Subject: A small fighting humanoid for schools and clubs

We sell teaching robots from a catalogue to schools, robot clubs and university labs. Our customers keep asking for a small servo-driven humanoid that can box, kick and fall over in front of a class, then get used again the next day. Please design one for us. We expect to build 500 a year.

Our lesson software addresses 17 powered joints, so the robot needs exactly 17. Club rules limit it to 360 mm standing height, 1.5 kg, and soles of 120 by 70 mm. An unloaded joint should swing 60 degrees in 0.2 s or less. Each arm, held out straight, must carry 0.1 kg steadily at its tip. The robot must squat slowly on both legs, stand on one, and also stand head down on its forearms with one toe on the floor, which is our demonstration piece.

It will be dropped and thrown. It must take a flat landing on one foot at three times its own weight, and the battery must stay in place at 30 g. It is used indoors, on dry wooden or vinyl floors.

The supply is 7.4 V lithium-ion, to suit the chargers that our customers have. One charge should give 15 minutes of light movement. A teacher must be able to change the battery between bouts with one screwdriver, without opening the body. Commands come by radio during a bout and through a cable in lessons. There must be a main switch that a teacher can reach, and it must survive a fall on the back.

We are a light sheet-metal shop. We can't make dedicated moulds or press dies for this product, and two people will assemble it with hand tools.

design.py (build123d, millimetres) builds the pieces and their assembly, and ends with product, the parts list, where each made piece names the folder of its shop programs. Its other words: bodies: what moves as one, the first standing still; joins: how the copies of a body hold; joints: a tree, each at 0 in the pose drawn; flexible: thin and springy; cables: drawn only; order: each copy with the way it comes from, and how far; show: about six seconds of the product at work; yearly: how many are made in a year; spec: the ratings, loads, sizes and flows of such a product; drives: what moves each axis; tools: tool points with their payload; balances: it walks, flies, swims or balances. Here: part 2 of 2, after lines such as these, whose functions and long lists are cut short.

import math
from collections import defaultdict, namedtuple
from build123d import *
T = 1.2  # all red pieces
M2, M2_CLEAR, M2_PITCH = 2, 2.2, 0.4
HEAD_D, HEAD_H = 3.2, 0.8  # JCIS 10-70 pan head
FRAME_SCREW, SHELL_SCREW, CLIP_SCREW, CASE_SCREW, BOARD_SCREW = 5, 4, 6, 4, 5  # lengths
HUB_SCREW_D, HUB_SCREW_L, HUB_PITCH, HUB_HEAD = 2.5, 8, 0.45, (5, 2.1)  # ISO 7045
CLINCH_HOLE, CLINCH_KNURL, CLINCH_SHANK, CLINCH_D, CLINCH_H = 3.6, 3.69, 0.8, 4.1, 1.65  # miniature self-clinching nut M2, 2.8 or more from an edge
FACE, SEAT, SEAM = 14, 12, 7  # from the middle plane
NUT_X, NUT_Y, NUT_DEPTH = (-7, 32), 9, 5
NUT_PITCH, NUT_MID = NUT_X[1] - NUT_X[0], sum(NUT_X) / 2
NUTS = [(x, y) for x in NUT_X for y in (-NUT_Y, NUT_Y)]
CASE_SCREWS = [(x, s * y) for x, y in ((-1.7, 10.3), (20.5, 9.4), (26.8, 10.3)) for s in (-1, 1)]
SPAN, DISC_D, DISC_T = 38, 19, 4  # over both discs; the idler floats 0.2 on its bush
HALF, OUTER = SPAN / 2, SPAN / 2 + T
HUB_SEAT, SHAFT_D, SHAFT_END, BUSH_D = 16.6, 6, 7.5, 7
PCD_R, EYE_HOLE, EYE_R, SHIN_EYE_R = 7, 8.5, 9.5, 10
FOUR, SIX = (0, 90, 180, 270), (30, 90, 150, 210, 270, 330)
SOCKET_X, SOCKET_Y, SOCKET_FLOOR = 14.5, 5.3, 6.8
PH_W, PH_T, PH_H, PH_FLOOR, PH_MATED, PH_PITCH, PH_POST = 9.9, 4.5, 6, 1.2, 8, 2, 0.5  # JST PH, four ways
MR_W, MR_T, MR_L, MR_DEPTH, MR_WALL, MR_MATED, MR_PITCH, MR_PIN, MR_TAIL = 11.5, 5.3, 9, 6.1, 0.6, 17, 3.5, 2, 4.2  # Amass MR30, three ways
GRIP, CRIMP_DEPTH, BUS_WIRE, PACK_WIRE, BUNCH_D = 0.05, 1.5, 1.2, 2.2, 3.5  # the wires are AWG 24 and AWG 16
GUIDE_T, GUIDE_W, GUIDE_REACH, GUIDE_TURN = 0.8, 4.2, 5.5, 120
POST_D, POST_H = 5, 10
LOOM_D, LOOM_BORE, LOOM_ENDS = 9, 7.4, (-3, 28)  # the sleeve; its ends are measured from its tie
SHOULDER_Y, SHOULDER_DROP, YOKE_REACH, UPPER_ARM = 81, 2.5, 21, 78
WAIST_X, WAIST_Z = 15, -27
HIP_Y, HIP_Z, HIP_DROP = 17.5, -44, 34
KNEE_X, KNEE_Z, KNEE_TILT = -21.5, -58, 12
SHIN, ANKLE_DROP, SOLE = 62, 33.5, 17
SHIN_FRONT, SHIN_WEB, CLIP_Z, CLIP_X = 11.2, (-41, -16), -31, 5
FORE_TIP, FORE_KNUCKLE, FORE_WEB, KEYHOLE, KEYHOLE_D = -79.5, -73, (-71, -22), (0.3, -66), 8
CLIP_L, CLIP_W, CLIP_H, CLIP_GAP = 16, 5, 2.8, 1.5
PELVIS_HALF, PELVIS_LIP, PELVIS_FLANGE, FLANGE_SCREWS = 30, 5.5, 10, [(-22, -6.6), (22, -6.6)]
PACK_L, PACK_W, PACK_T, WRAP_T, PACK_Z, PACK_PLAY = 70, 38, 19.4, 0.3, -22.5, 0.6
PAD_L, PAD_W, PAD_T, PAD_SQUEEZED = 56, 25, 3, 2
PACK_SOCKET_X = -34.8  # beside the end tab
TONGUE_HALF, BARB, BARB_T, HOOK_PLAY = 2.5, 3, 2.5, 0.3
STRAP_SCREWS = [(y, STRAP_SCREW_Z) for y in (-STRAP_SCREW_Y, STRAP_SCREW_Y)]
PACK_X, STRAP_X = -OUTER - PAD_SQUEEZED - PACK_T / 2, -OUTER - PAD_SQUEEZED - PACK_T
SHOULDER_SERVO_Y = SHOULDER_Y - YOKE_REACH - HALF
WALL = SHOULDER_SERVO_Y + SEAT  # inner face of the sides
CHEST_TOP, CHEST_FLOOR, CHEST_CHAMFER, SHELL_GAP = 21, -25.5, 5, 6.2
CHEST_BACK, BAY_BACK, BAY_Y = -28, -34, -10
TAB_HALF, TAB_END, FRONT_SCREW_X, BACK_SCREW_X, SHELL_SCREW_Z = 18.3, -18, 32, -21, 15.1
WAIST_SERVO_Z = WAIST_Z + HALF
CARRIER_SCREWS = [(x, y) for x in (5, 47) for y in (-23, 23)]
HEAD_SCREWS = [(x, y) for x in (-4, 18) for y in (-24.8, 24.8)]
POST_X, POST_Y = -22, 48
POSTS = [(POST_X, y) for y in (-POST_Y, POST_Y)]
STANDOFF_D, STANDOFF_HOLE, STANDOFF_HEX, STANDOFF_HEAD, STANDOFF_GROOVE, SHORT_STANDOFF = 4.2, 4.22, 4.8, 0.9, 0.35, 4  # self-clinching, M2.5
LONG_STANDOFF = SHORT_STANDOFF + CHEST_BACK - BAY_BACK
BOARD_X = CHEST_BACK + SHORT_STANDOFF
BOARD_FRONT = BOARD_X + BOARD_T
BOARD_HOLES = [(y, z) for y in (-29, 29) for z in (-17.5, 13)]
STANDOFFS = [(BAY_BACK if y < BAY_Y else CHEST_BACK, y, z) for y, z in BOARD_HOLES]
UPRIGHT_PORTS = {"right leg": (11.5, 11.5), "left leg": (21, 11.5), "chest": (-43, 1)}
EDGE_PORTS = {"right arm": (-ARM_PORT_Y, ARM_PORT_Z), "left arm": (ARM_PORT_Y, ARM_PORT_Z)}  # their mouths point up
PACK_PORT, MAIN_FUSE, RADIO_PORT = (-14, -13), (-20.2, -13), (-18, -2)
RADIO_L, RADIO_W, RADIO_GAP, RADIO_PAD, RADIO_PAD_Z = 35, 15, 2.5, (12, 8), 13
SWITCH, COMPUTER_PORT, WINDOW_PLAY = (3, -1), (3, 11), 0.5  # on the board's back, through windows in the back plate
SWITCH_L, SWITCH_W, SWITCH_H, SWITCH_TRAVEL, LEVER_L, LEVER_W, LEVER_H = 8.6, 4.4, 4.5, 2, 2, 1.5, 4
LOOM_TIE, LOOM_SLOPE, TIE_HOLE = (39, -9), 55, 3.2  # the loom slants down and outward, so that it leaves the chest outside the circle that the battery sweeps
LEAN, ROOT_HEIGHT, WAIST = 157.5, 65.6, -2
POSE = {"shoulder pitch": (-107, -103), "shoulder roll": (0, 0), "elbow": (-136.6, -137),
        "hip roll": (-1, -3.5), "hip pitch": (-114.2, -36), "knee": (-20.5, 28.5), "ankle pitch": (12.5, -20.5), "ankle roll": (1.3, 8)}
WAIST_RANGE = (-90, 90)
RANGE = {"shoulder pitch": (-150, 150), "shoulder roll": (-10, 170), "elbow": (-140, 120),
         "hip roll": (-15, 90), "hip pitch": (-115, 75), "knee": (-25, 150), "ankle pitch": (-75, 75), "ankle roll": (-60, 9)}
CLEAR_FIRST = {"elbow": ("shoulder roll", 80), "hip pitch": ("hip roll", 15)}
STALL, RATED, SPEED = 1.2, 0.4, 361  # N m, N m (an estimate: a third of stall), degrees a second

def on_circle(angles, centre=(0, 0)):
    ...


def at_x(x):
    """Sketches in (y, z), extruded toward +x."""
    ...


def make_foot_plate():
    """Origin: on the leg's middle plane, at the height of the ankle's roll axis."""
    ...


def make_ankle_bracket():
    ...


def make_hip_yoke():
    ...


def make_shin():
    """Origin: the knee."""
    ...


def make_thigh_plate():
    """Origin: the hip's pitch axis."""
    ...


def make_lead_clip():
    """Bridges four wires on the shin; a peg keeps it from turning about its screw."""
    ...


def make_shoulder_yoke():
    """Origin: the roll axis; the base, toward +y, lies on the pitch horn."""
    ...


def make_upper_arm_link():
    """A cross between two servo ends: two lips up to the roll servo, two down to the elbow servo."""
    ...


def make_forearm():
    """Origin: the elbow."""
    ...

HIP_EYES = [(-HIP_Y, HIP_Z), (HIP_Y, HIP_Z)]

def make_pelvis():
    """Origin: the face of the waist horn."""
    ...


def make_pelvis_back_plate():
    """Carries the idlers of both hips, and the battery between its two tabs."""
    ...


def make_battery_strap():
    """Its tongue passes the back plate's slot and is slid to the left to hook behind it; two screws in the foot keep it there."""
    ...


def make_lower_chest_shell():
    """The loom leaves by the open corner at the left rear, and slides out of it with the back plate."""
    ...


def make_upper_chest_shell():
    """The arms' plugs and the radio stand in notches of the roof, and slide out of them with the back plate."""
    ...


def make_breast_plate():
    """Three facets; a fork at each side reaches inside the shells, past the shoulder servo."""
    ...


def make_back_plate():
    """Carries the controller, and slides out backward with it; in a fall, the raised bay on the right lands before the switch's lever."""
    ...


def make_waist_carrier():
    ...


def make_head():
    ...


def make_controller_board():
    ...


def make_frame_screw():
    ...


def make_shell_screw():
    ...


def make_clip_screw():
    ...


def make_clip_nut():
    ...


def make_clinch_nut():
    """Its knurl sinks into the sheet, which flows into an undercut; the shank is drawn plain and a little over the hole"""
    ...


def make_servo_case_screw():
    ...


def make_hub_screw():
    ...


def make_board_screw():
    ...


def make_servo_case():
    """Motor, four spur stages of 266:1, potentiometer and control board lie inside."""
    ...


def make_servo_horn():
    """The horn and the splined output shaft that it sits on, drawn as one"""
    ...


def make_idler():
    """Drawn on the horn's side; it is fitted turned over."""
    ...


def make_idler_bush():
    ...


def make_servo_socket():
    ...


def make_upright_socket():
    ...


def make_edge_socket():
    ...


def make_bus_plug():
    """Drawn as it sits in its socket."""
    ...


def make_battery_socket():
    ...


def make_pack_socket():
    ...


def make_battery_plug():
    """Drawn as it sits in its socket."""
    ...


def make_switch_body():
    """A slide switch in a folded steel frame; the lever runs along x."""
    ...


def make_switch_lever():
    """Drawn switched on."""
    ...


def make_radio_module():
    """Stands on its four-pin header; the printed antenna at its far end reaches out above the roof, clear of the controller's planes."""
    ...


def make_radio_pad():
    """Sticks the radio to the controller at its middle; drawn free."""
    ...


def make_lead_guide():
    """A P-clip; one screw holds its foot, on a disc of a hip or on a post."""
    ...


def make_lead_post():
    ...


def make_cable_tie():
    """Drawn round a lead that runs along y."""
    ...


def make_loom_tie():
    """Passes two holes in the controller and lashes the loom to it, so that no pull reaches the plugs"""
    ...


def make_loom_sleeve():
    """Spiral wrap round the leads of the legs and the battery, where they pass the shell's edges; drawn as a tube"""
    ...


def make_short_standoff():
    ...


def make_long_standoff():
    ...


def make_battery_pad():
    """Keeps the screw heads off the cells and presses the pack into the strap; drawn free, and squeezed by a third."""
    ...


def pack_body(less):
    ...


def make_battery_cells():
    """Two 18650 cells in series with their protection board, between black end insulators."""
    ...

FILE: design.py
def make_battery_wrap():
    with BuildPart() as wrap:
        add(pack_body(0))
        add(pack_body(WRAP_T), mode=Mode.SUBTRACT)
        with BuildSketch():
            SlotOverall(PACK_W - 9, PACK_T - 7)
        extrude(amount=PACK_L, both=True, mode=Mode.SUBTRACT)
    return wrap.part


# ---------------------------------------------------------------- links and joints

X, Y, Z = Vector(1, 0, 0), Vector(0, 1, 0), Vector(0, 0, 1)
SIDES = {"right": -1, "left": 1}
frames = {"chest": Pos(0, 0, ROOT_HEIGHT) * Rot(0, LEAN, 0)}
bodies, places, joints, drives, order = defaultdict(list, chest=[]), defaultdict(list), [], [], []


def spot(body, point):
    return [round(v, 3) for v in (frames[body] * Pos(point)).position]


def way(body, direction):
    return [round(v, 5) for v in (frames[body] * Pos(direction)).position - frames[body].position]


def hinge(name, on, moves, at, axis, angle, limits):
    frames[moves] = frames[on] * Pos(at) * Rot(*(axis * angle))
    joints.append({"name": name, "type": "hinge", "on": on, "moves": moves, "at": spot(on, at), "axis": way(on, axis), "range": [round(v - angle, 1) for v in limits]})


hinge("waist", "chest", "pelvis", (WAIST_X, 0, WAIST_Z), Z, WAIST, WAIST_RANGE)
for side, s in SIDES.items():
    for name, on, moves, at, axis in (
            ("shoulder pitch", None, "shoulder", (0, s * SHOULDER_Y, 0), Y), ("shoulder roll", "shoulder", "upper arm", (0, 0, -SHOULDER_DROP), X),
            ("elbow", "upper arm", "forearm", (0, 0, -UPPER_ARM), Y), ("hip roll", None, "hip", (0, s * HIP_Y, HIP_Z), X),
            ("hip pitch", "hip", "thigh", (0, s * NUT_MID, -HIP_DROP), Y), ("knee", "thigh", "shin", (KNEE_X, 0, KNEE_Z), Y),
            ("ankle pitch", "shin", "ankle", (0, 0, -SHIN), Y), ("ankle roll", "ankle", "foot", (-NUT_MID, -s * NUT_MID, -ANKLE_DROP), X)):
        parent = f"{side} {on}" if on else "chest" if moves == "shoulder" else "pelvis"
        limits = sorted(s * v for v in RANGE[name]) if axis == X else RANGE[name]
        hinge(f"{side} {name}", parent, f"{side} {moves}", at, axis, POSE[name][s > 0], limits)
        if name in CLEAR_FIRST:
            first, angle = CLEAR_FIRST[name]
            joints[-1]["after"] = {f"{side} {first}": s * angle}
frames["switch lever"] = frames["chest"]
joints.append({"name": "main switch", "type": "slide", "on": "chest", "moves": "switch lever", "at": spot("chest", (BOARD_X - SWITCH_H, *SWITCH)), "axis": way("chest", -Z),
               "range": [0, SWITCH_TRAVEL], "holds_by": ["Switch lever-1", "Switch body-1"]})


# ---------------------------------------------------------------- copies, in the order of assembly

joins = []


def lying(origin=(0, 0, 0), x=None, z=Z):
    return Plane(origin, x_dir=x, z_dir=z).location


def copy(piece, body, at=Location()):
    places[piece].append(frames[body] * at)
    bodies[body].append(name := f"{piece}-{len(places[piece])}")
    return name


def put(names, body=None, direction=None, travel=30):
    step = {"put": [names] if isinstance(names, str) else names}
    return step | {"from": way(body, direction), "travel": travel} if body else step


def group(name, *steps):
    order.append({"group": name, "steps": list(steps)})
    return "@" + name


def screws(body, points, direction, piece="Frame screw"):
    return put([copy(piece, body, lying(p, z=direction)) for p in points], body, direction, 10)


def clinched(sheet, body, points, direction, piece="Clinch nut"):
    """Pressed into the sheet's reamed holes after anodising."""
    nuts = [copy(piece, body, lying(p, z=direction)) for p in points]
    joins.extend([nut, sheet, "press"] for nut in nuts)
    return put(nuts, body, direction, 5)


def disc_screws(body, centre, direction, angles=FOUR, face=OUTER, piece="Frame screw"):
    """Through a bracket's eye into a horn or idler."""
    at = lying(centre, X if abs(direction.Z) else Z, direction)
    return screws(body, [(at * Pos(x, y, face)).position for x, y in on_circle(angles)], direction, piece)


class Socket:
    """z points out of its mouth, and x along its contacts from pin 1."""

    def __init__(self, piece, body, at):
        self.body, self.at, self.name = body, at, copy(piece, body, at)

    def plugged(self, piece="Bus plug"):
        plug = copy(piece, self.body, self.at)
        joins.append([plug, self.name, "press"])  # sprung contacts and a friction lock hold it, and a hand pulls it out
        return put(plug, self.body, Plane(self.at).z_dir, 7)


class Servo:
    """One servo with its discs, built aside; its case is on one body of the joint and its discs on the other."""

    def __init__(self, joint, body, origin, along, horn, idler=True):
        link = next(j for j in joints if j["name"] == joint)
        other = link["on"] if link["moves"] == body else link["moves"]
        self.joint, self.body, self.horn, self.at = joint, body, horn, lying(origin, along, horn)
        across = way(other, X if abs(horn.Z) else Z)
        disc, flip = frames[other].inverse() * lying(spot(body, origin), across, way(body, horn)), Rot(180, 0, 0)
        self.case, output = copy("Servo case", body, self.at), copy("Servo horn", other, disc)
        case_screws = [copy("Servo case screw", body, self.at * Pos(x, y, HEAD_H - FACE) * flip) for x, y in CASE_SCREWS]
        self.sockets = [Socket("Servo socket", body, self.at * lying((SOCKET_X, y, -SOCKET_FLOOR), Y, -Z)) for y in (-SOCKET_Y, SOCKET_Y)]
        steps = [put([self.case, output, *case_screws, *[socket.name for socket in self.sockets]]),
                 put(copy("Hub screw", other, disc * Pos(0, 0, HUB_SEAT)), body, horn, 12)]
        if idler:
            steps += [put(copy("Idler", other, disc * flip), body, -horn, 10), put(copy("Idler bush", body, self.at * flip), body, -horn, 10),
                      put(copy("Hub screw", body, self.at * flip * Pos(0, 0, HUB_SEAT)), body, -horn, 12)]
        self.group = group(joint + " servo", *steps)
        drives.append({"joint": joint, "by": [self.case, output], "rated": RATED, "peak": STALL, "speed": SPEED})

    def point(self, x, y, z):
        return (self.at * Pos(x, y, z)).position

    def socket(self, toward):
        return max(self.sockets, key=lambda socket: socket.at.position.dot(toward))

    def plugged(self):
        return [socket.plugged() for socket in self.sockets]

    def screwed(self, toward, faces=(1, -1)):
        """Screws through a bracket's ears into the nuts that lie toward that side of the case."""
        nuts = [n for n in NUTS if toward is None or (self.point(*n, 0) - self.point(NUT_MID, 0, 0)).dot(toward) > 0]
        return [screws(self.body, [self.point(*n, f * (SEAT + T)) for n in nuts], self.horn * f) for f in faces]


servos, ports = {}, {}


def servo(joint, *args, **more):
    servos[joint] = Servo(joint, *args, **more)
    return servos[joint]


def both_discs(body, centre, axis, angles=FOUR):
    return [disc_screws(body, centre, axis * f, angles) for f in (1, -1)]


def leg(side, s):
    """From the sole up to the hip's pitch servo."""
    foot, ankle, shin, thigh = (f"{side} {link}" for link in ("foot", "ankle", "shin", "thigh"))
    out = Y * s
    roll, pitch = servo(f"{side} ankle roll", foot, (0, 0, 0), out, X), servo(f"{side} ankle pitch", ankle, (0, 0, 0), -X, -out)
    knee = servo(f"{side} knee", thigh, (KNEE_X, 0, KNEE_Z), X.rotate(Axis.Y, -KNEE_TILT), -out)
    hip = servo(f"{side} hip pitch", thigh, (0, 0, 0), -Z, -out)
    above = Z.rotate(Axis.Y, -KNEE_TILT)
    upper = group(thigh, put(knee.group), put([copy("Thigh plate", thigh, lying((0, y, 0), X, -Y)) for y in (-SEAT, SEAT + T)], thigh, above, 15), *knee.screwed(above),
                  put(hip.group, thigh, Z, 15), *hip.screwed(-Z), *knee.plugged(), *hip.plugged())
    clip = copy("Lead clip", shin, lying((0, s * OUTER, CLIP_Z), X, out))
    return group(f"{side} leg", put(copy("Foot plate", foot, Pos(0, s * NUT_MID, 0))), put(roll.group, foot, Z, 20), *roll.screwed(-Z), roll.socket(-Z).plugged(),
                 put(copy("Ankle bracket", ankle, lying((-NUT_MID, 0, 0), X * -s)), ankle, Z), *both_discs(ankle, (-NUT_MID, -s * NUT_MID, -ANKLE_DROP), X),
                 put(pitch.group, ankle, Z, 20), *pitch.screwed(-Z), *pitch.plugged(),
                 put(copy("Shin", shin), shin, Z, 40), *both_discs(shin, (0, 0, -SHIN), Y),
                 put(upper, shin, Z, 40), *both_discs(shin, (0, 0, 0), Y),
                 put(clip, shin, out, 10), screws(shin, [(CLIP_X, s * (OUTER + CLIP_H), CLIP_Z)], out, "Clip screw"),
                 put(copy("Clip nut", shin, lying((CLIP_X, s * HALF, CLIP_Z), Z, -out))) | {"path": [way(shin, -out * 4), way(shin, -X * 35)]})


def hip(side, s):
    body = f"{side} hip"
    roll = servo(f"{side} hip roll", body, (0, 0, 0), Y * s, X)
    return group(body, put(copy("Hip yoke", body, lying((0, s * NUT_MID, 0), Y))), put(roll.group, body, Z, 20), *roll.screwed(-Z), *roll.plugged())


def guide_place(s):
    """The P-clip under the front screw of the hip's outer disc."""
    return lying((PCD_R, s * (NUT_MID + OUTER), -HIP_DROP), X.rotate(Axis.Y, GUIDE_TURN), Y * s)


def hang_leg(side, s):
    body, out, centre = f"{side} hip", Y * s, (0, s * NUT_MID, -HIP_DROP)
    return [put(leg(side, s), body, -Z, 40), disc_screws(body, centre, -out), disc_screws(body, centre, out, (0, 180, -90 * s)),
            put(copy("Lead guide", body, guide_place(s)), body, out, 10), disc_screws(body, centre, out, (90 * s,), OUTER + GUIDE_T, "Clip screw")]


def arm(side, s):
    shoulder, upper, fore = (f"{side} {link}" for link in ("shoulder", "upper arm", "forearm"))
    out, centre = Y * s, (0, 0, -SHOULDER_DROP)
    roll, elbow = servo(f"{side} shoulder roll", upper, (0, 0, 0), -Z, X), servo(f"{side} elbow", upper, (0, 0, -UPPER_ARM), Z, -out)
    pair = group(upper, put(copy("Upper arm link", upper, Pos(0, 0, -UPPER_ARM / 2))), put(roll.group, upper, Z, 15), *roll.screwed(-Z),
                 put(elbow.group, upper, -Z, 15), *elbow.screwed(Z), *roll.plugged(), elbow.socket(-X).plugged())
    return [put(copy("Shoulder yoke", shoulder, lying(centre, X * -s)), shoulder, out), disc_screws(shoulder, (0, 0, 0), out, face=T - YOKE_REACH),
            put(pair, shoulder, out, 40), *both_discs(shoulder, centre, X),
            put(copy("Forearm", fore), fore, -X, 40), disc_screws(fore, (0, 0, 0), -out), disc_screws(fore, (0, 0, 0), out, (0, 180))]


def shell_screws(x, z):
    return [screws("chest", [(x, s * (WALL + T), z)], Y * s, "Shell screw") for s in (-1, 1)]


def side_nuts(plate, x):
    return [clinched(plate, "chest", [(x, s * (WALL - T), z) for z in (-SHELL_SCREW_Z, SHELL_SCREW_Z)], Y * -s) for s in (-1, 1)]


def post_top(s):
    """The P-clip on a post of the roof."""
    return Pos(POST_X, s * POST_Y, CHEST_TOP + POST_H)


def pelvis_guide(s):
    """The P-clip under the lowest screw of a hip's idler."""
    return lying((-OUTER, s * HIP_Y, HIP_Z - PCD_R), -Z, -X)


LOOM = Plane((BOARD_FRONT + LOOM_D / 2, *LOOM_TIE), x_dir=X, z_dir=Y.rotate(Axis.X, -LOOM_SLOPE))


def controller():
    face, switch = at_x(BOARD_FRONT).location, lying((BOARD_X, *SWITCH), -Z, -X)
    ports.update({name: Socket("Upright socket", "chest", face * Pos(*at) * Rot(0, 0, 90)) for name, at in UPRIGHT_PORTS.items()})
    ports.update({name: Socket("Edge socket", "chest", face * Pos(*at, PH_T / 2) * lying(x=-X, z=Y)) for name, at in EDGE_PORTS.items()})
    ports["battery"] = Socket("Battery socket", "chest", lying((BOARD_FRONT + MR_T / 2, PACK_PORT[0] + MR_TAIL, PACK_PORT[1]), Z, Y))
    board, pad = copy("Controller board", "chest", at_x(BOARD_X).location), copy("Radio pad", "chest", face * Pos(RADIO_PORT[0], RADIO_PAD_Z))
    radio, computer = copy("Radio module", "chest", lying((BOARD_FRONT, *RADIO_PORT), -Z, X)), copy("Upright socket", "chest", lying((BOARD_X, *COMPUTER_PORT), Z, -X))
    sockets, main = [port.name for port in ports.values()], [copy("Switch body", "chest", switch), copy("Switch lever", "switch lever", switch)]
    joins.extend([name, board, "solder"] for name in (*sockets, radio, computer, main[0]))
    joins.extend([pad, other, "glue"] for other in (board, radio))
    return group("controller", put(board), put([*sockets, pad], "chest", X, 10), put(radio, "chest", X, 10), put(computer, "chest", -X, 10), put(main, "chest", -X, 10))


def loom():
    """Wrapped and tied on the bench, before the back plate goes in."""
    sleeve, tie = copy("Loom sleeve", "chest", LOOM.offset(LOOM_ENDS[0]).location), copy("Loom tie", "chest", lying(LOOM.origin, LOOM.z_dir.cross(X) * -1, X))
    joins.extend([tie, other, "tie"] for other in (sleeve, "Controller board-1"))
    return [put(sleeve) | {"in_place": "wound"}, put(tie) | {"in_place": "tied"}]


def trunk():
    waist = servo("waist", "chest", (WAIST_X, 0, WAIST_SERVO_Z), X, -Z, idler=False)
    shoulders = [servo(f"{side} shoulder pitch", "chest", (0, s * SHOULDER_SERVO_Y, 0), X, Y * s, idler=False) for side, s in SIDES.items()]
    hat, breast, plate, roof = (copy(piece, "chest") for piece in ("Waist carrier", "Breast plate", "Back plate", "Upper chest shell"))
    hat = group("carrier", put(hat), clinched(hat, "chest", [(x, y, CHEST_FLOOR + 2 * T) for x, y in CARRIER_SCREWS], Z))
    carrier = group("waist unit", put(waist.group), put(hat, "chest", Z, 35), *waist.screwed(None, (-1,)))
    front = group("front", put(breast), *side_nuts(breast, FRONT_SCREW_X))
    standoffs = [copy("Long standoff" if at[0] == BAY_BACK else "Short standoff", "chest", lying(at, Y, X)) for at in STANDOFFS]
    joins.extend([name, plate, "press"] for name in standoffs)  # clinched
    back = group("back", put(plate), put(standoffs, "chest", -X, 15), *side_nuts(plate, BACK_SCREW_X), put(controller(), "chest", X, 20),
                 screws("chest", [(BOARD_FRONT, y, z) for y, z in BOARD_HOLES], X, "Board screw"),
                 *[port.plugged("Battery plug" if name == "battery" else "Bus plug") for name, port in ports.items()], *loom())
    top = group("top", put(roof), clinched(roof, "chest", [(x, y, CHEST_TOP - T) for x, y in HEAD_SCREWS], -Z),
                put(copy("Head", "chest"), "chest", Z, 10), screws("chest", [(x, y, CHEST_TOP + T) for x, y in HEAD_SCREWS], Z, "Shell screw"),
                screws("chest", [(x, y, CHEST_TOP - T) for x, y in POSTS], -Z, "Clip screw"), screws("chest", [(x, y, CHEST_TOP) for x, y in POSTS], Z, "Lead post"))
    return [put(copy("Lower chest shell", "chest")),
            put(carrier, "chest", Z), screws("chest", [(x, y, CHEST_FLOOR) for x, y in CARRIER_SCREWS], -Z, "Shell screw"),
            *[step for one in shoulders for step in (put(one.group, "chest", Z), *one.screwed(-Z, (1,)))],
            *waist.plugged(), *shoulders[0].plugged(), shoulders[1].socket(Z).plugged(),
            put(front, "chest", X), *shell_screws(FRONT_SCREW_X, -SHELL_SCREW_Z),
            put(top, "chest", Z), *[step for one in shoulders for step in one.screwed(Z, (1,))], *shell_screws(FRONT_SCREW_X, SHELL_SCREW_Z),
            put(back, "chest", -X, 40), *shell_screws(BACK_SCREW_X, -SHELL_SCREW_Z), *shell_screws(BACK_SCREW_X, SHELL_SCREW_Z),
            put([copy("Lead guide", "chest", post_top(s)) for s in SIDES.values()], "chest", Z, 10), screws("chest", [(x, y, CHEST_TOP + POST_H + GUIDE_T) for x, y in POSTS], Z)]


def lower_body():
    """The right hip is screwed in before its leg, which would cover the screws; the left one comes with its leg."""
    pelvis, plate, pad = copy("Pelvis", "pelvis"), copy("Pelvis back plate", "pelvis"), copy("Battery pad", "pelvis", lying((-OUTER, 0, PACK_Z), Y, -X))
    joins.append([pad, plate, "glue"])
    frame = group("pelvis frame", put(pelvis), clinched(pelvis, "pelvis", [(T - HALF, y, z) for y, z in FLANGE_SCREWS], X))
    back = group("pelvis back", put(plate), clinched(plate, "pelvis", [(-HALF, y, z) for y, z in STRAP_SCREWS], X), put(pad, "pelvis", -X))
    return [put(frame, "pelvis", -Z), disc_screws("pelvis", (0, 0, 0), -Z, SIX, T),
            put(hip("right", -1), "pelvis", -Z), disc_screws("pelvis", (0, -HIP_Y, HIP_Z), X), *hang_leg("right", -1),
            put(group("left limb", put(hip("left", 1)), *hang_leg("left", 1)), "pelvis", Y, 60), disc_screws("pelvis", (0, HIP_Y, HIP_Z), X),
            put(back, "pelvis", -X, 45), *[disc_screws("pelvis", (0, y, z), -X, (0, 90, 270)) for y, z in HIP_EYES],
            put([copy("Lead guide", "pelvis", pelvis_guide(s)) for s in SIDES.values()], "pelvis", -X, 10),
            *[disc_screws("pelvis", (0, y, z), -X, (180,), OUTER + GUIDE_T, "Clip screw") for y, z in HIP_EYES],
            screws("pelvis", [(-OUTER, y, z) for y, z in FLANGE_SCREWS], -X, "Shell screw")]


def battery():
    """Goes in last, and comes out with one plug and the strap's two screws."""
    pack = lying((PACK_X, 0, PACK_Z), Z, Y)
    ports["pack"] = Socket("Pack socket", "pelvis", lying((PACK_SOCKET_X, (PACK_L + MR_T) / 2, PACK_Z), -X, -Z))
    return [put([copy("Battery cells", "pelvis", pack), copy("Battery wrap", "pelvis", pack), ports["pack"].name], "pelvis", -X, 40),
            put(copy("Battery strap", "pelvis")) | {"path": [way("pelvis", -Y * BARB), way("pelvis", -X * 40)]},
            screws("pelvis", [(-OUTER - T, y, z) for y, z in STRAP_SCREWS], -X, "Shell screw"), ports["pack"].plugged("Battery plug")]


main_steps = [*trunk(), *lower_body(), *arm("right", -1), *arm("left", 1), *battery()]
order += main_steps


# ---------------------------------------------------------------- leads

AS_PLUG, FLAT, BUNCHED, LOOSE = (PH_PITCH / BUS_WIRE, 0), (1.08, 0), (0.52, 0.45), (1.25, 0.5)  # pitch and stagger of the wires, in wire diameters
BUS = ("black rubber",) * 4
Station = namedtuple("Station", "body point ahead across lay")
cables = []


def by(body, point, lay=BUNCHED, ahead=None, across=None):
    """A point that a lead passes; where a clip or a gap guides it, with the way that it runs and lies."""
    return Station(body, Vector(spot(body, point)), ahead and Vector(way(body, ahead)), across and Vector(way(body, across)), lay)


def at_plug(socket, outward, height=PH_MATED, lay=AS_PLUG):
    mouth = Plane(socket.at)
    return by(socket.body, mouth.origin + mouth.z_dir * (height - CRIMP_DEPTH), lay, mouth.z_dir * outward, mouth.x_dir)


def lead(*stations, d=BUS_WIRE, finishes=BUS):
    """Wires side by side, pin to pin; the twist between two guided stations is shared among those in between."""
    points = [station.point for station in stations]
    legs = [b - a for a, b in zip(points, points[1:])]
    ahead = [s.ahead or (legs[k - 1] / legs[k - 1].length ** 2 + legs[k] / legs[k].length ** 2).normalized() for k, s in enumerate(stations)]
    across, guided = [stations[0].across], 0
    for k in range(1, len(stations)):
        turn = ahead[k - 1].cross(ahead[k])
        across.append(across[-1].rotate(Axis((0, 0, 0), turn), ahead[k - 1].get_angle(ahead[k])) if turn.length > 1e-6 else across[-1])
        if stations[k].across:
            twist = math.degrees(math.atan2(across[k].cross(stations[k].across).dot(ahead[k]), across[k].dot(stations[k].across)))
            across[guided:] = [v.rotate(Axis((0, 0, 0), ahead[j]), twist * (j - guided) / (k - guided)) for j, v in enumerate(across[guided:], guided)]
            guided = k
    for wire, finish in enumerate(finishes):
        offsets = [u * (s.lay[0] * (wire - (len(finishes) - 1) / 2)) + t.cross(u) * (s.lay[1] * (-1) ** wire) for s, t, u in zip(stations, ahead, across)]
        cables.append({"d": d, "finish": finish,
                       "through": [[s.body, [round(v, 2) for v in s.point + offset * d], [round(v, 3) for v in t]] for s, t, offset in zip(stations, ahead, offsets)]})


def bus_lead(start, *between, end):
    lead(at_plug(start, 1), *between, at_plug(end, -1))


def run(body, s, *points, lay=BUNCHED):
    """Points given for the left side."""
    return [by(body, (x, s * y, z), lay) for x, y, z in points]


def in_guide(body, at, sense=1):
    """Both ends of a P-clip's loop."""
    return [by(body, (at * Pos(GUIDE_REACH, k * sense * GUIDE_W / 2, BUNCH_D / 2 + GUIDE_T)).position, ahead=Plane(at).y_dir * sense) for k in (-1, 1)]


def leg_leads(side, s):
    """Both legs have leads of one length: 45 from the hip's clip to the plug, where the range needs 36, and 57 from the knee's plug to the clip, where it needs 49."""
    hip, thigh, shin, ankle, foot = (f"{side} {link}" for link in ("hip", "thigh", "shin", "ankle", "foot"))
    hip_roll, hip_pitch, knee, ankle_pitch, ankle_roll = (servos[f"{side} {joint}"] for joint in ("hip roll", "hip pitch", "knee", "ankle pitch", "ankle roll"))
    hip_loop = {"right": [(-13, 25, -5.5), (-7, 35.5, -9.5), (-3.5, 25.5, -13)], "left": [(7.5, 28.5, -14), (-0.5, 35.5, -15), (-6.5, 26, -15)]}[side]
    knee_loop = {"right": [(7.5, 34, -1.5), (2, 33.5, -10), (1, 27.5, -17)], "left": [(14.5, 33, -2), (6.5, 34, -9), (0, 27, -17.5)]}[side]
    bus_lead(hip_roll.socket(Z), by(hip, (-18.2, s * 19.3, SOCKET_Y), AS_PLUG, Y * s, Z * s), *run(hip, s, (-19, 28, 2), (-22, 34, -10), (-15, 36.5, -25), lay=LOOSE),
             *in_guide(hip, guide_place(s), -s), *run(thigh, s, *hip_loop), end=hip_pitch.socket(-X))
    bus_lead(hip_pitch.socket(X), *run(thigh, s, (4, 20.5, -20), (0, 19.5, -31), (3.5, 19, -42), (2.5, 21, -50), (-4, 21.5, -52)), end=knee.socket(Z))
    bus_lead(knee.socket(-Z), *run(shin, s, *knee_loop),
             *[by(shin, (0, s * (OUTER + CLIP_GAP / 2), CLIP_Z + z), FLAT, -Z, X * s) for z in (CLIP_W / 2, -CLIP_W / 2)],
             *run(shin, s, (-1.5, 24, -52), (-2.5, 25, -62)), *run(ankle, s, (-12.5, 25.5, -9.5), (-17.5, 24, -2.5)), end=ankle_pitch.socket(Z))
    bus_lead(ankle_pitch.socket(-Z), *run(ankle, s, (-21, 19.5, -5.5), (-37, 18, -10.5), lay=FLAT), *run(foot, s, (-35.5, 23, 7), (-34, 17, -3.5), (-25, 14.5, -5.5)), end=ankle_roll.socket(-Z))


def arm_leads(side, s):
    """The arch over the shoulder is long enough for the arm to swing right up."""
    upper, roll = f"{side} upper arm", servos[f"{side} shoulder roll"]
    at, ahead = Vector(-25.6, s * -3, -9.5), Vector(0.75, s * -0.25, -0.6).normalized()
    arch = {"right": [(19, -5, 17), (-5, 3, 19)], "left": [(33.5, -18, 17), (20, -9, 24.5), (0, 0, 22.5)]}[side]
    bus_lead(ports[f"{side} arm"], *in_guide("chest", post_top(s), s),
             *run(f"{side} shoulder", s, *arch, (-22.5, 6, 12), (-30.5, 3, -1), lay=LOOSE), by(upper, at, ahead=ahead), end=roll.socket(Y * -s))
    bus_lead(roll.socket(Y * s), *run(upper, s, (-21, 6, -21), (-19, 13, -34), (-12, 19.5, -48), (-7, 21, -57)), end=servos[f"{side} elbow"].socket(-X))
    return put(copy("Cable tie", upper, lying(at, ahead.cross(Y), ahead) * Rot(90, 0, 0) * Rot(0, -45, 0))) | {"in_place": "tied"}


def in_sleeve(x, y, across):
    """Both ends of the loom's sleeve, off its axis by that much."""
    return [by("chest", LOOM.from_local_coords((x, y, z)), ahead=LOOM.z_dir, across=across) for z in LOOM_ENDS]


def trunk_leads():
    """From there each lead lies in loops that reach round the pelvis at either end of the waist's range."""
    right, waist, left = (servos[joint] for joint in ("right shoulder pitch", "waist", "left shoulder pitch"))
    over_carrier = [(21, 21.3, 5.5), (33, 21.5, 8), (41, 15, 12), (36, 6.5, 12.5)]
    service_loop = [by("chest", point, FLAT, ahead) for point, ahead in (  # lets the back plate slide out
        ((-11.3, -38.4, 1), Y), ((-11.3, -8, 1), Y), ((-6.8, -3.5, 0.5), X), ((-2.3, -8, -0.5), -Y), ((-2.3, -15.5, -3), -Y), ((9, -21.5, -5.3), X))]
    bus_lead(ports["chest"], *service_loop, end=right.socket(-Z))
    bus_lead(right.socket(Z), *run("chest", -1, *over_carrier, lay=FLAT), end=waist.socket(-Y))
    bus_lead(waist.socket(Y), *run("chest", 1, *over_carrier[::-1], lay=FLAT), end=left.socket(Z))
    to_sleeve = {"right": [(-7, 16.5, 9), (-8.5, 22, 4.5), (-14.5, 31, 0.5)], "left": [(-11, 28, 9.5), (-13.5, 31.5, 7.5), (-19, 34, 4)]}
    loops = {"right": [(-27, 63.5, -13), (-47, 62, -11), (-49.5, 47, -11), (-50, 29, -12.5), (-53, 15.5, -23), (-48, 31.5, -34.5), (-41, 31, -45), (-33.5, 9.5, -52.5), (-24, -2.5, -57)],
             "left": [(-29, 60, -14), (-46.5, 65, -17.5), (-51, 54.5, -20), (-48.5, 38.5, -22), (-48, 43, -37), (-37.5, 37, -48), (-29.5, 32.5, -63), (-32, 18, -66), (-30.5, 3, -63)]}
    for side, s in SIDES.items():
        bus_lead(ports[f"{side} leg"], *run("chest", 1, *to_sleeve[side]), *in_sleeve(-1.65 * s, -1.65, (X * s - LOOM.y_dir).normalized()),
                 *run("pelvis", 1, *loops[side], lay=LOOSE), *in_guide("pelvis", pelvis_guide(s), -s),
                 *run(f"{side} hip", s, (-26, 12.5, -17), (-29, 24, -13.5), (-24, 21.5, -6)), end=servos[f"{side} hip roll"].socket(-Z))
    wide = (MR_PITCH / PACK_WIRE, 0)
    lead(at_plug(ports["battery"], 1, MR_MATED, wide), *run("chest", 1, (-18.5, 19, -5.5), (-18, 26.5, -3)), *in_sleeve(0, 1.3, X),
         *run("pelvis", 1, (-24, 62, -19), (-22, 56.5, -32), (-24, 43, -29), (-34, 47, -17), (-40, 55.5, -22.5), (-44, 56, -36), (-42, 48, -46.5)), at_plug(ports["pack"], -1, MR_MATED, wide),
         d=PACK_WIRE, finishes=("red rubber", "blue rubber", "black rubber"))


trunk_leads()
for side, s in SIDES.items():
    leg_leads(side, s)
    order.append(arm_leads(side, s))


if __name__ == "__main__":
    def copies(piece, shape):
        return [at * shape for at in places[piece]]

    assembly = Compound(children=[
        *copies("Foot plate", make_foot_plate()),  # Foot plate
        *copies("Ankle bracket", make_ankle_bracket()),  # Ankle bracket
        *copies("Shin", make_shin()),  # Shin
        *copies("Lead clip", make_lead_clip()),  # Lead clip
        *copies("Thigh plate", make_thigh_plate()),  # Thigh plate
        *copies("Hip yoke", make_hip_yoke()),  # Hip yoke
        *copies("Pelvis", make_pelvis()),  # Pelvis
        *copies("Pelvis back plate", make_pelvis_back_plate()),  # Pelvis back plate
        *copies("Battery strap", make_battery_strap()),  # Battery strap
        *copies("Lower chest shell", make_lower_chest_shell()),  # Lower chest shell
        *copies("Upper chest shell", make_upper_chest_shell()),  # Upper chest shell
        *copies("Breast plate", make_breast_plate()),  # Breast plate
        *copies("Back plate", make_back_plate()),  # Back plate
        *copies("Waist carrier", make_waist_carrier()),  # Waist carrier
        *copies("Head", make_head()),  # Head
        *copies("Shoulder yoke", make_shoulder_yoke()),  # Shoulder yoke
        *copies("Upper arm link", make_upper_arm_link()),  # Upper arm link
        *copies("Forearm", make_forearm()),  # Forearm
        *copies("Controller board", make_controller_board()),  # Controller board
        *copies("Servo case", make_servo_case()),  # Servo case
        *copies("Servo horn", make_servo_horn()),  # Servo horn
        *copies("Servo case screw", make_servo_case_screw()),  # Servo case screw
        *copies("Servo socket", make_servo_socket()),  # Servo socket
        *copies("Idler", make_idler()),  # Idler
        *copies("Idler bush", make_idler_bush()),  # Idler bush
        *copies("Hub screw", make_hub_screw()),  # Hub screw
        *copies("Frame screw", make_frame_screw()),  # Frame screw
        *copies("Shell screw", make_shell_screw()),  # Shell screw
        *copies("Clip screw", make_clip_screw()),  # Clip screw
        *copies("Clip nut", make_clip_nut()),  # Clip nut
        *copies("Clinch nut", make_clinch_nut()),  # Clinch nut
        *copies("Board screw", make_board_screw()),  # Board screw
        *copies("Short standoff", make_short_standoff()),  # Short standoff
        *copies("Long standoff", make_long_standoff()),  # Long standoff
        *copies("Upright socket", make_upright_socket()),  # Upright socket
        *copies("Edge socket", make_edge_socket()),  # Edge socket
        *copies("Bus plug", make_bus_plug()),  # Bus plug
        *copies("Battery socket", make_battery_socket()),  # Battery socket
        *copies("Battery plug", make_battery_plug()),  # Battery plug
        *copies("Switch body", make_switch_body()),  # Switch body
        *copies("Switch lever", make_switch_lever()),  # Switch lever
        *copies("Radio module", make_radio_module()),  # Radio module
        *copies("Radio pad", make_radio_pad()),  # Radio pad
        *copies("Lead guide", make_lead_guide()),  # Lead guide
        *copies("Lead post", make_lead_post()),  # Lead post
        *copies("Cable tie", make_cable_tie()),  # Cable tie
        *copies("Loom tie", make_loom_tie()),  # Loom tie
        *copies("Loom sleeve", make_loom_sleeve()),  # Loom sleeve
        *copies("Battery pad", make_battery_pad()),  # Battery pad
        *copies("Battery cells", make_battery_cells()),  # Battery cells
        *copies("Battery wrap", make_battery_wrap()),  # Battery wrap
        *copies("Pack socket", make_pack_socket()),  # Pack socket
    ])


def thread(start, end, d=M2, pitch=M2_PITCH, male=False):
    return {"male": male, "d": d, "pitch": pitch, "from": list(start), "to": list(end)}


def small_screw(length, finish):
    return {"bought": f"pan head screw M2 x {length}, JCIS 10-70, cross recess, with nylon locking patch", "material": "steel", "finish": finish, "grams": 0.05 + 0.02 * length, "threads": [thread((0, 0, 0), (0, 0, -length), male=True)]}


def white_nylon(name, grams):
    return {"bought": name, "material": "PA6", "finish": "white plastic", "grams": grams}


def black_nylon(name, grams):
    return white_nylon(name, grams) | {"finish": "black plastic"}


def standoff(length, grams):
    return {"bought": f"self-clinching standoff M2.5 x {length}, through thread, steel", "material": "zinc steel", "finish": "zinc steel", "grams": grams,
            "threads": [thread((0, 0, length), (0, 0, 0), HUB_SCREW_D, HUB_PITCH)]}


def red_sheet(name):
    return {"folder": name.lower().replace(" ", "_"), "material": "aluminium 5052-H32", "finish": "#c8201a anodised aluminium"}


SHEET_PIECES = ("Foot plate", "Ankle bracket", "Shin", "Thigh plate", "Hip yoke", "Pelvis", "Pelvis back plate", "Battery strap", "Lower chest shell", "Upper chest shell",
                "Breast plate", "Back plate", "Waist carrier", "Head", "Shoulder yoke", "Upper arm link", "Forearm")
SERVO = "HerkuleX DRS-0101 smart servo, 7.4 V, 1.2 N m, 266:1, potentiometer, serial bus"
PACK = "lithium-ion battery pack 2S1P of high-drain 18650 cells, 7.4 V 2600 mAh 20 A, with protection board, thermistor and keyed MR30 socket"
MAIN_SWITCH = "slide switch SPDT, 8.6 x 4.4, 2 mm travel, lever 4"

product = {
    "name": "Fighting humanoid with 17 servo axes",
    "yearly": 500,
    "pieces": {
        **{name: red_sheet(name) for name in SHEET_PIECES},
        "Lead clip": {"folder": "lead_clip", "material": "PA12", "finish": "black plastic"},
        "Controller board": {"folder": "controller_board", "material": "FR4", "finish": "black plastic"},
        "Servo case": {"bought": SERVO, "material": "PA6-GF30", "finish": "#1d1e1c plastic", "grams": 42,
                       "threads": [thread((x, y, s * SEAT), (x, y, s * (SEAT - NUT_DEPTH))) for x, y in NUTS for s in (-1, 1)]
                       + [thread((x, y, HEAD_H - FACE), (x, y, HEAD_H - FACE + CASE_SCREW + 1)) for x, y in CASE_SCREWS] + [thread((0, 0, -FACE), (0, 0, 7 - FACE), HUB_SCREW_D, HUB_PITCH)]},
        "Servo horn": {"bought": SERVO, "material": "acetal (POM)", "finish": "white plastic", "grams": 1.8,
                       "threads": [thread((x, y, HALF), (x, y, HALF - DISC_T)) for x, y in on_circle({*FOUR, *SIX})] + [thread((0, 0, HUB_SEAT), (0, 0, SHAFT_END), HUB_SCREW_D, HUB_PITCH)]},
        "Servo case screw": small_screw(CASE_SCREW, "zinc steel") | {"bought": SERVO},
        "Servo socket": white_nylon(SERVO, 0.2),
        "Idler": {"bought": "HerkuleX idler wheel 19 mm", "material": "acetal (POM)", "finish": "white plastic", "grams": 1.2, "threads": [thread((x, y, HALF), (x, y, HALF - DISC_T)) for x, y in on_circle(FOUR)]},
        "Idler bush": white_nylon("HerkuleX flanged idler bush 7 mm", 0.2),
        "Hub screw": {"bought": f"ISO7045 M2.5x{HUB_SCREW_L}", "finish": "zinc steel"},
        "Board screw": {"bought": f"ISO7045 M2.5x{BOARD_SCREW}"},
        "Frame screw": small_screw(FRAME_SCREW, "blackened steel"),
        "Shell screw": small_screw(SHELL_SCREW, "blackened steel"),
        "Clip screw": small_screw(CLIP_SCREW, "blackened steel"),
        "Clip nut": {"bought": "ISO4032 M2", "finish": "blackened steel"},
        "Clinch nut": {"bought": f"miniature self-clinching nut M2 for a {CLINCH_HOLE} mm hole", "material": "stainless steel 303", "finish": "stainless steel", "grams": 0.15,
                       "threads": [thread((0, 0, -CLINCH_SHANK), (0, 0, CLINCH_H))]},

        "Short standoff": standoff(SHORT_STANDOFF, 0.35),
        "Long standoff": standoff(LONG_STANDOFF, 0.75),
        "Upright socket": white_nylon("JST B4B-PH-K socket, 4 ways", 0.2),
        "Edge socket": white_nylon("JST S4B-PH-K side-entry socket, 4 ways", 0.25),
        "Bus plug": white_nylon("JST PHR-4 plug with crimp contacts, 4 ways", 0.2),
        "Battery socket": black_nylon("Amass MR30PW-M side-entry socket, keyed, 3 ways, 15 A, 30 A peak", 1.5),
        "Battery plug": black_nylon("Amass MR30-FB plug with cap, keyed, 3 ways, 15 A, 30 A peak", 1.4),
        "Switch body": {"bought": MAIN_SWITCH, "material": "zinc steel", "finish": "zinc steel", "grams": 0.37},
        "Switch lever": {"bought": MAIN_SWITCH, "material": "pom", "finish": "black plastic", "grams": 0.04},
        "Radio pad": {"bought": f"double-sided soft polyurethane foam tape {RADIO_PAD[0]} x {PAD_T}, cut to length", "material": "foam", "finish": "black rubber", "grams": 0.02},
        "Radio module": {"bought": "HC-06 Bluetooth 2.1 serial module 5 V 40 mA", "material": "FR4", "finish": "blue plastic", "grams": 3},
        "Lead guide": {"bought": f"miniature nylon P-clip {BUNCH_D} mm, {GUIDE_W} wide, for M2", "material": "PA6", "finish": "clear", "grams": 0.1},
        "Lead post": {"bought": f"round polycarbonate spacer {POST_D} x {POST_H}, tapped M2 through", "material": "PC", "finish": "clear", "grams": 0.2, "threads": [thread((0, 0, 0), (0, 0, POST_H))]},
        "Cable tie": {"bought": "nylon cable tie 2.5 mm", "material": "pa66", "finish": "black plastic", "grams": 0.1},
        "Loom tie": {"bought": "nylon cable tie 2.5 mm, 100 long", "material": "pa66", "finish": "black plastic", "grams": 0.15},
        "Loom sleeve": {"bought": f"polyethylene spiral wrap {LOOM_D} mm, cut to length", "material": "HDPE", "finish": "black plastic", "grams": 0.6, "flexible": True},
        "Battery pad": {"bought": f"self-adhesive soft polyurethane foam tape {PAD_W} x {PAD_T}, cut to length", "material": "foam", "finish": "black rubber", "grams": 0.3},
        "Battery cells": {"bought": PACK, "finish": "black plastic", "grams": 98},
        "Battery wrap": {"bought": PACK, "material": "PVC", "finish": "white plastic", "grams": 2},
        "Pack socket": black_nylon(PACK, 1.5),
    },
    "bodies": dict(bodies),
    "joins": joins,
    "joints": joints,
    "drives": drives,
    "balances": True,
    "order": order,
    "tools": [{"on": f"Forearm-{k}", "at": spot(f"{side} forearm", (0, 0, FORE_TIP)), "payload_kg": 0.1} for k, side in enumerate(SIDES, 1)],
    # Rails: the pack gives 7.4 V (8.4 V charged) and 20 A through the red and black wire of its lead, a 15 A blade fuse and the main switch's two transistors; blue is its thermistor.
    #   Both plugs of the lead are keyed, and a diode blows the fuse if a pack is wired backward. A regulator gives 5 V, 0.1 A to the processor, radio, buzzer and lamps.
    # Each servo holds its own motor driver and potentiometer, and hangs on one of five chains of four wires (ground, 7.4 V, transmit, receive) on the 2 A plugs that it is sold with:
    #   each leg: hip roll, hip pitch, knee, ankle pitch, ankle roll; each arm: shoulder roll, elbow; chest: right shoulder pitch, waist, left shoulder pitch.
    #   The wires are named as at the HerkuleX's socket, from pin 1, and run pin to pin: the controller listens on pin 3 and sends on pin 4.
    # Estimated currents: a servo takes 0.1 A idle, 0.45 A lightly loaded, 0.9 A at 0.4 N m and 2.4 A stalled.
    #   A leg takes 0.8 A in the air and 2.2 A under the robot's weight, but 4.5 A with all five servos at 0.4 N m and 12 A with all stalled, which its plugs bear only in bursts.
    #   So the processor reads a shunt in each chain, and lowers that chain's torque limits over the bus to keep it to 2 A r.m.s. over any 10 s: 4.5 A for 2 s, or 12 A for 0.25 s.
    #   The leg stays powered meanwhile; each chain's resettable fuse, which holds 2.6 A cold and 2 A at 50 C, is there for a pinched lead.
    #   The robot thus takes 10 A r.m.s. at most, 15.3 A for 2 s with all servos at 0.4 N m, and 30 A for a moment with all stalled and the pack sagging: fuse, lead and plugs bear each.
    #   With all servos lightly loaded it takes 7.7 A: 20 minutes on a charge.
    # There are no brakes and no stop button: the main switch on the back cuts all drives. The socket above it is the computer's.
    "cables": cables,
    "show": [
        {"move": {"right shoulder roll": -80, "left hip pitch": 60, "left knee": 60, "left ankle pitch": 40}, "seconds": 0.6},
        {"move": {"right shoulder pitch": -40, "right elbow": 130, "left hip pitch": 0, "left knee": -25, "left ankle pitch": 0}, "seconds": 0.6},
        {"move": {"right shoulder pitch": 0, "right elbow": 0, "left hip roll": 25, "left ankle roll": -25}, "seconds": 0.6},
        {"move": {"right shoulder roll": 0, "right hip roll": -20, "right hip pitch": 45, "right knee": 20, "right ankle pitch": 25, "left hip pitch": 90, "left knee": 20}, "seconds": 0.7},
        {"move": {"waist": 45, "right hip roll": -45, "right hip pitch": 140, "right ankle roll": 30, "left hip roll": 45, "left hip pitch": -20}, "seconds": 0.8},
        {"move": {"waist": -45, "right hip pitch": 45, "right knee": 60, "left hip pitch": 70}, "seconds": 0.8},
        {"move": {"waist": 0, "right hip roll": 0, "right hip pitch": 0, "right knee": 0, "right ankle pitch": 0, "right ankle roll": 0, "left shoulder roll": 80}, "seconds": 0.7},
        {"move": {"left shoulder pitch": -40, "left elbow": 130, "left hip pitch": 0, "left knee": 0}, "seconds": 0.6},
        {"move": {"left shoulder pitch": 0, "left elbow": 0, "left hip roll": 0, "left ankle roll": 0}, "seconds": 0.6},
        {"move": {"left shoulder roll": 0}, "seconds": 0.4},
    ],
    # Loads: a stalled servo at each kind of joint, a landing on one foot with three times the weight, and the pack thrown against its strap at 30 g.
    "spec": {"grams": 1220, "volts": 7.4,
             "loads": [*[{"joint": drive["joint"], "newton_metres": STALL} for drive in drives if not drive["joint"].startswith("left")],
                       {"on": "Foot plate-2", "newtons": 36, "way": way("left foot", Z), "at": spot("left foot", (18, NUT_MID, -SOLE))},
                       {"on": "Battery strap-1", "newtons": 30, "way": way("pelvis", -X), "at": spot("pelvis", (STRAP_X, 0, PACK_Z))}]},
}
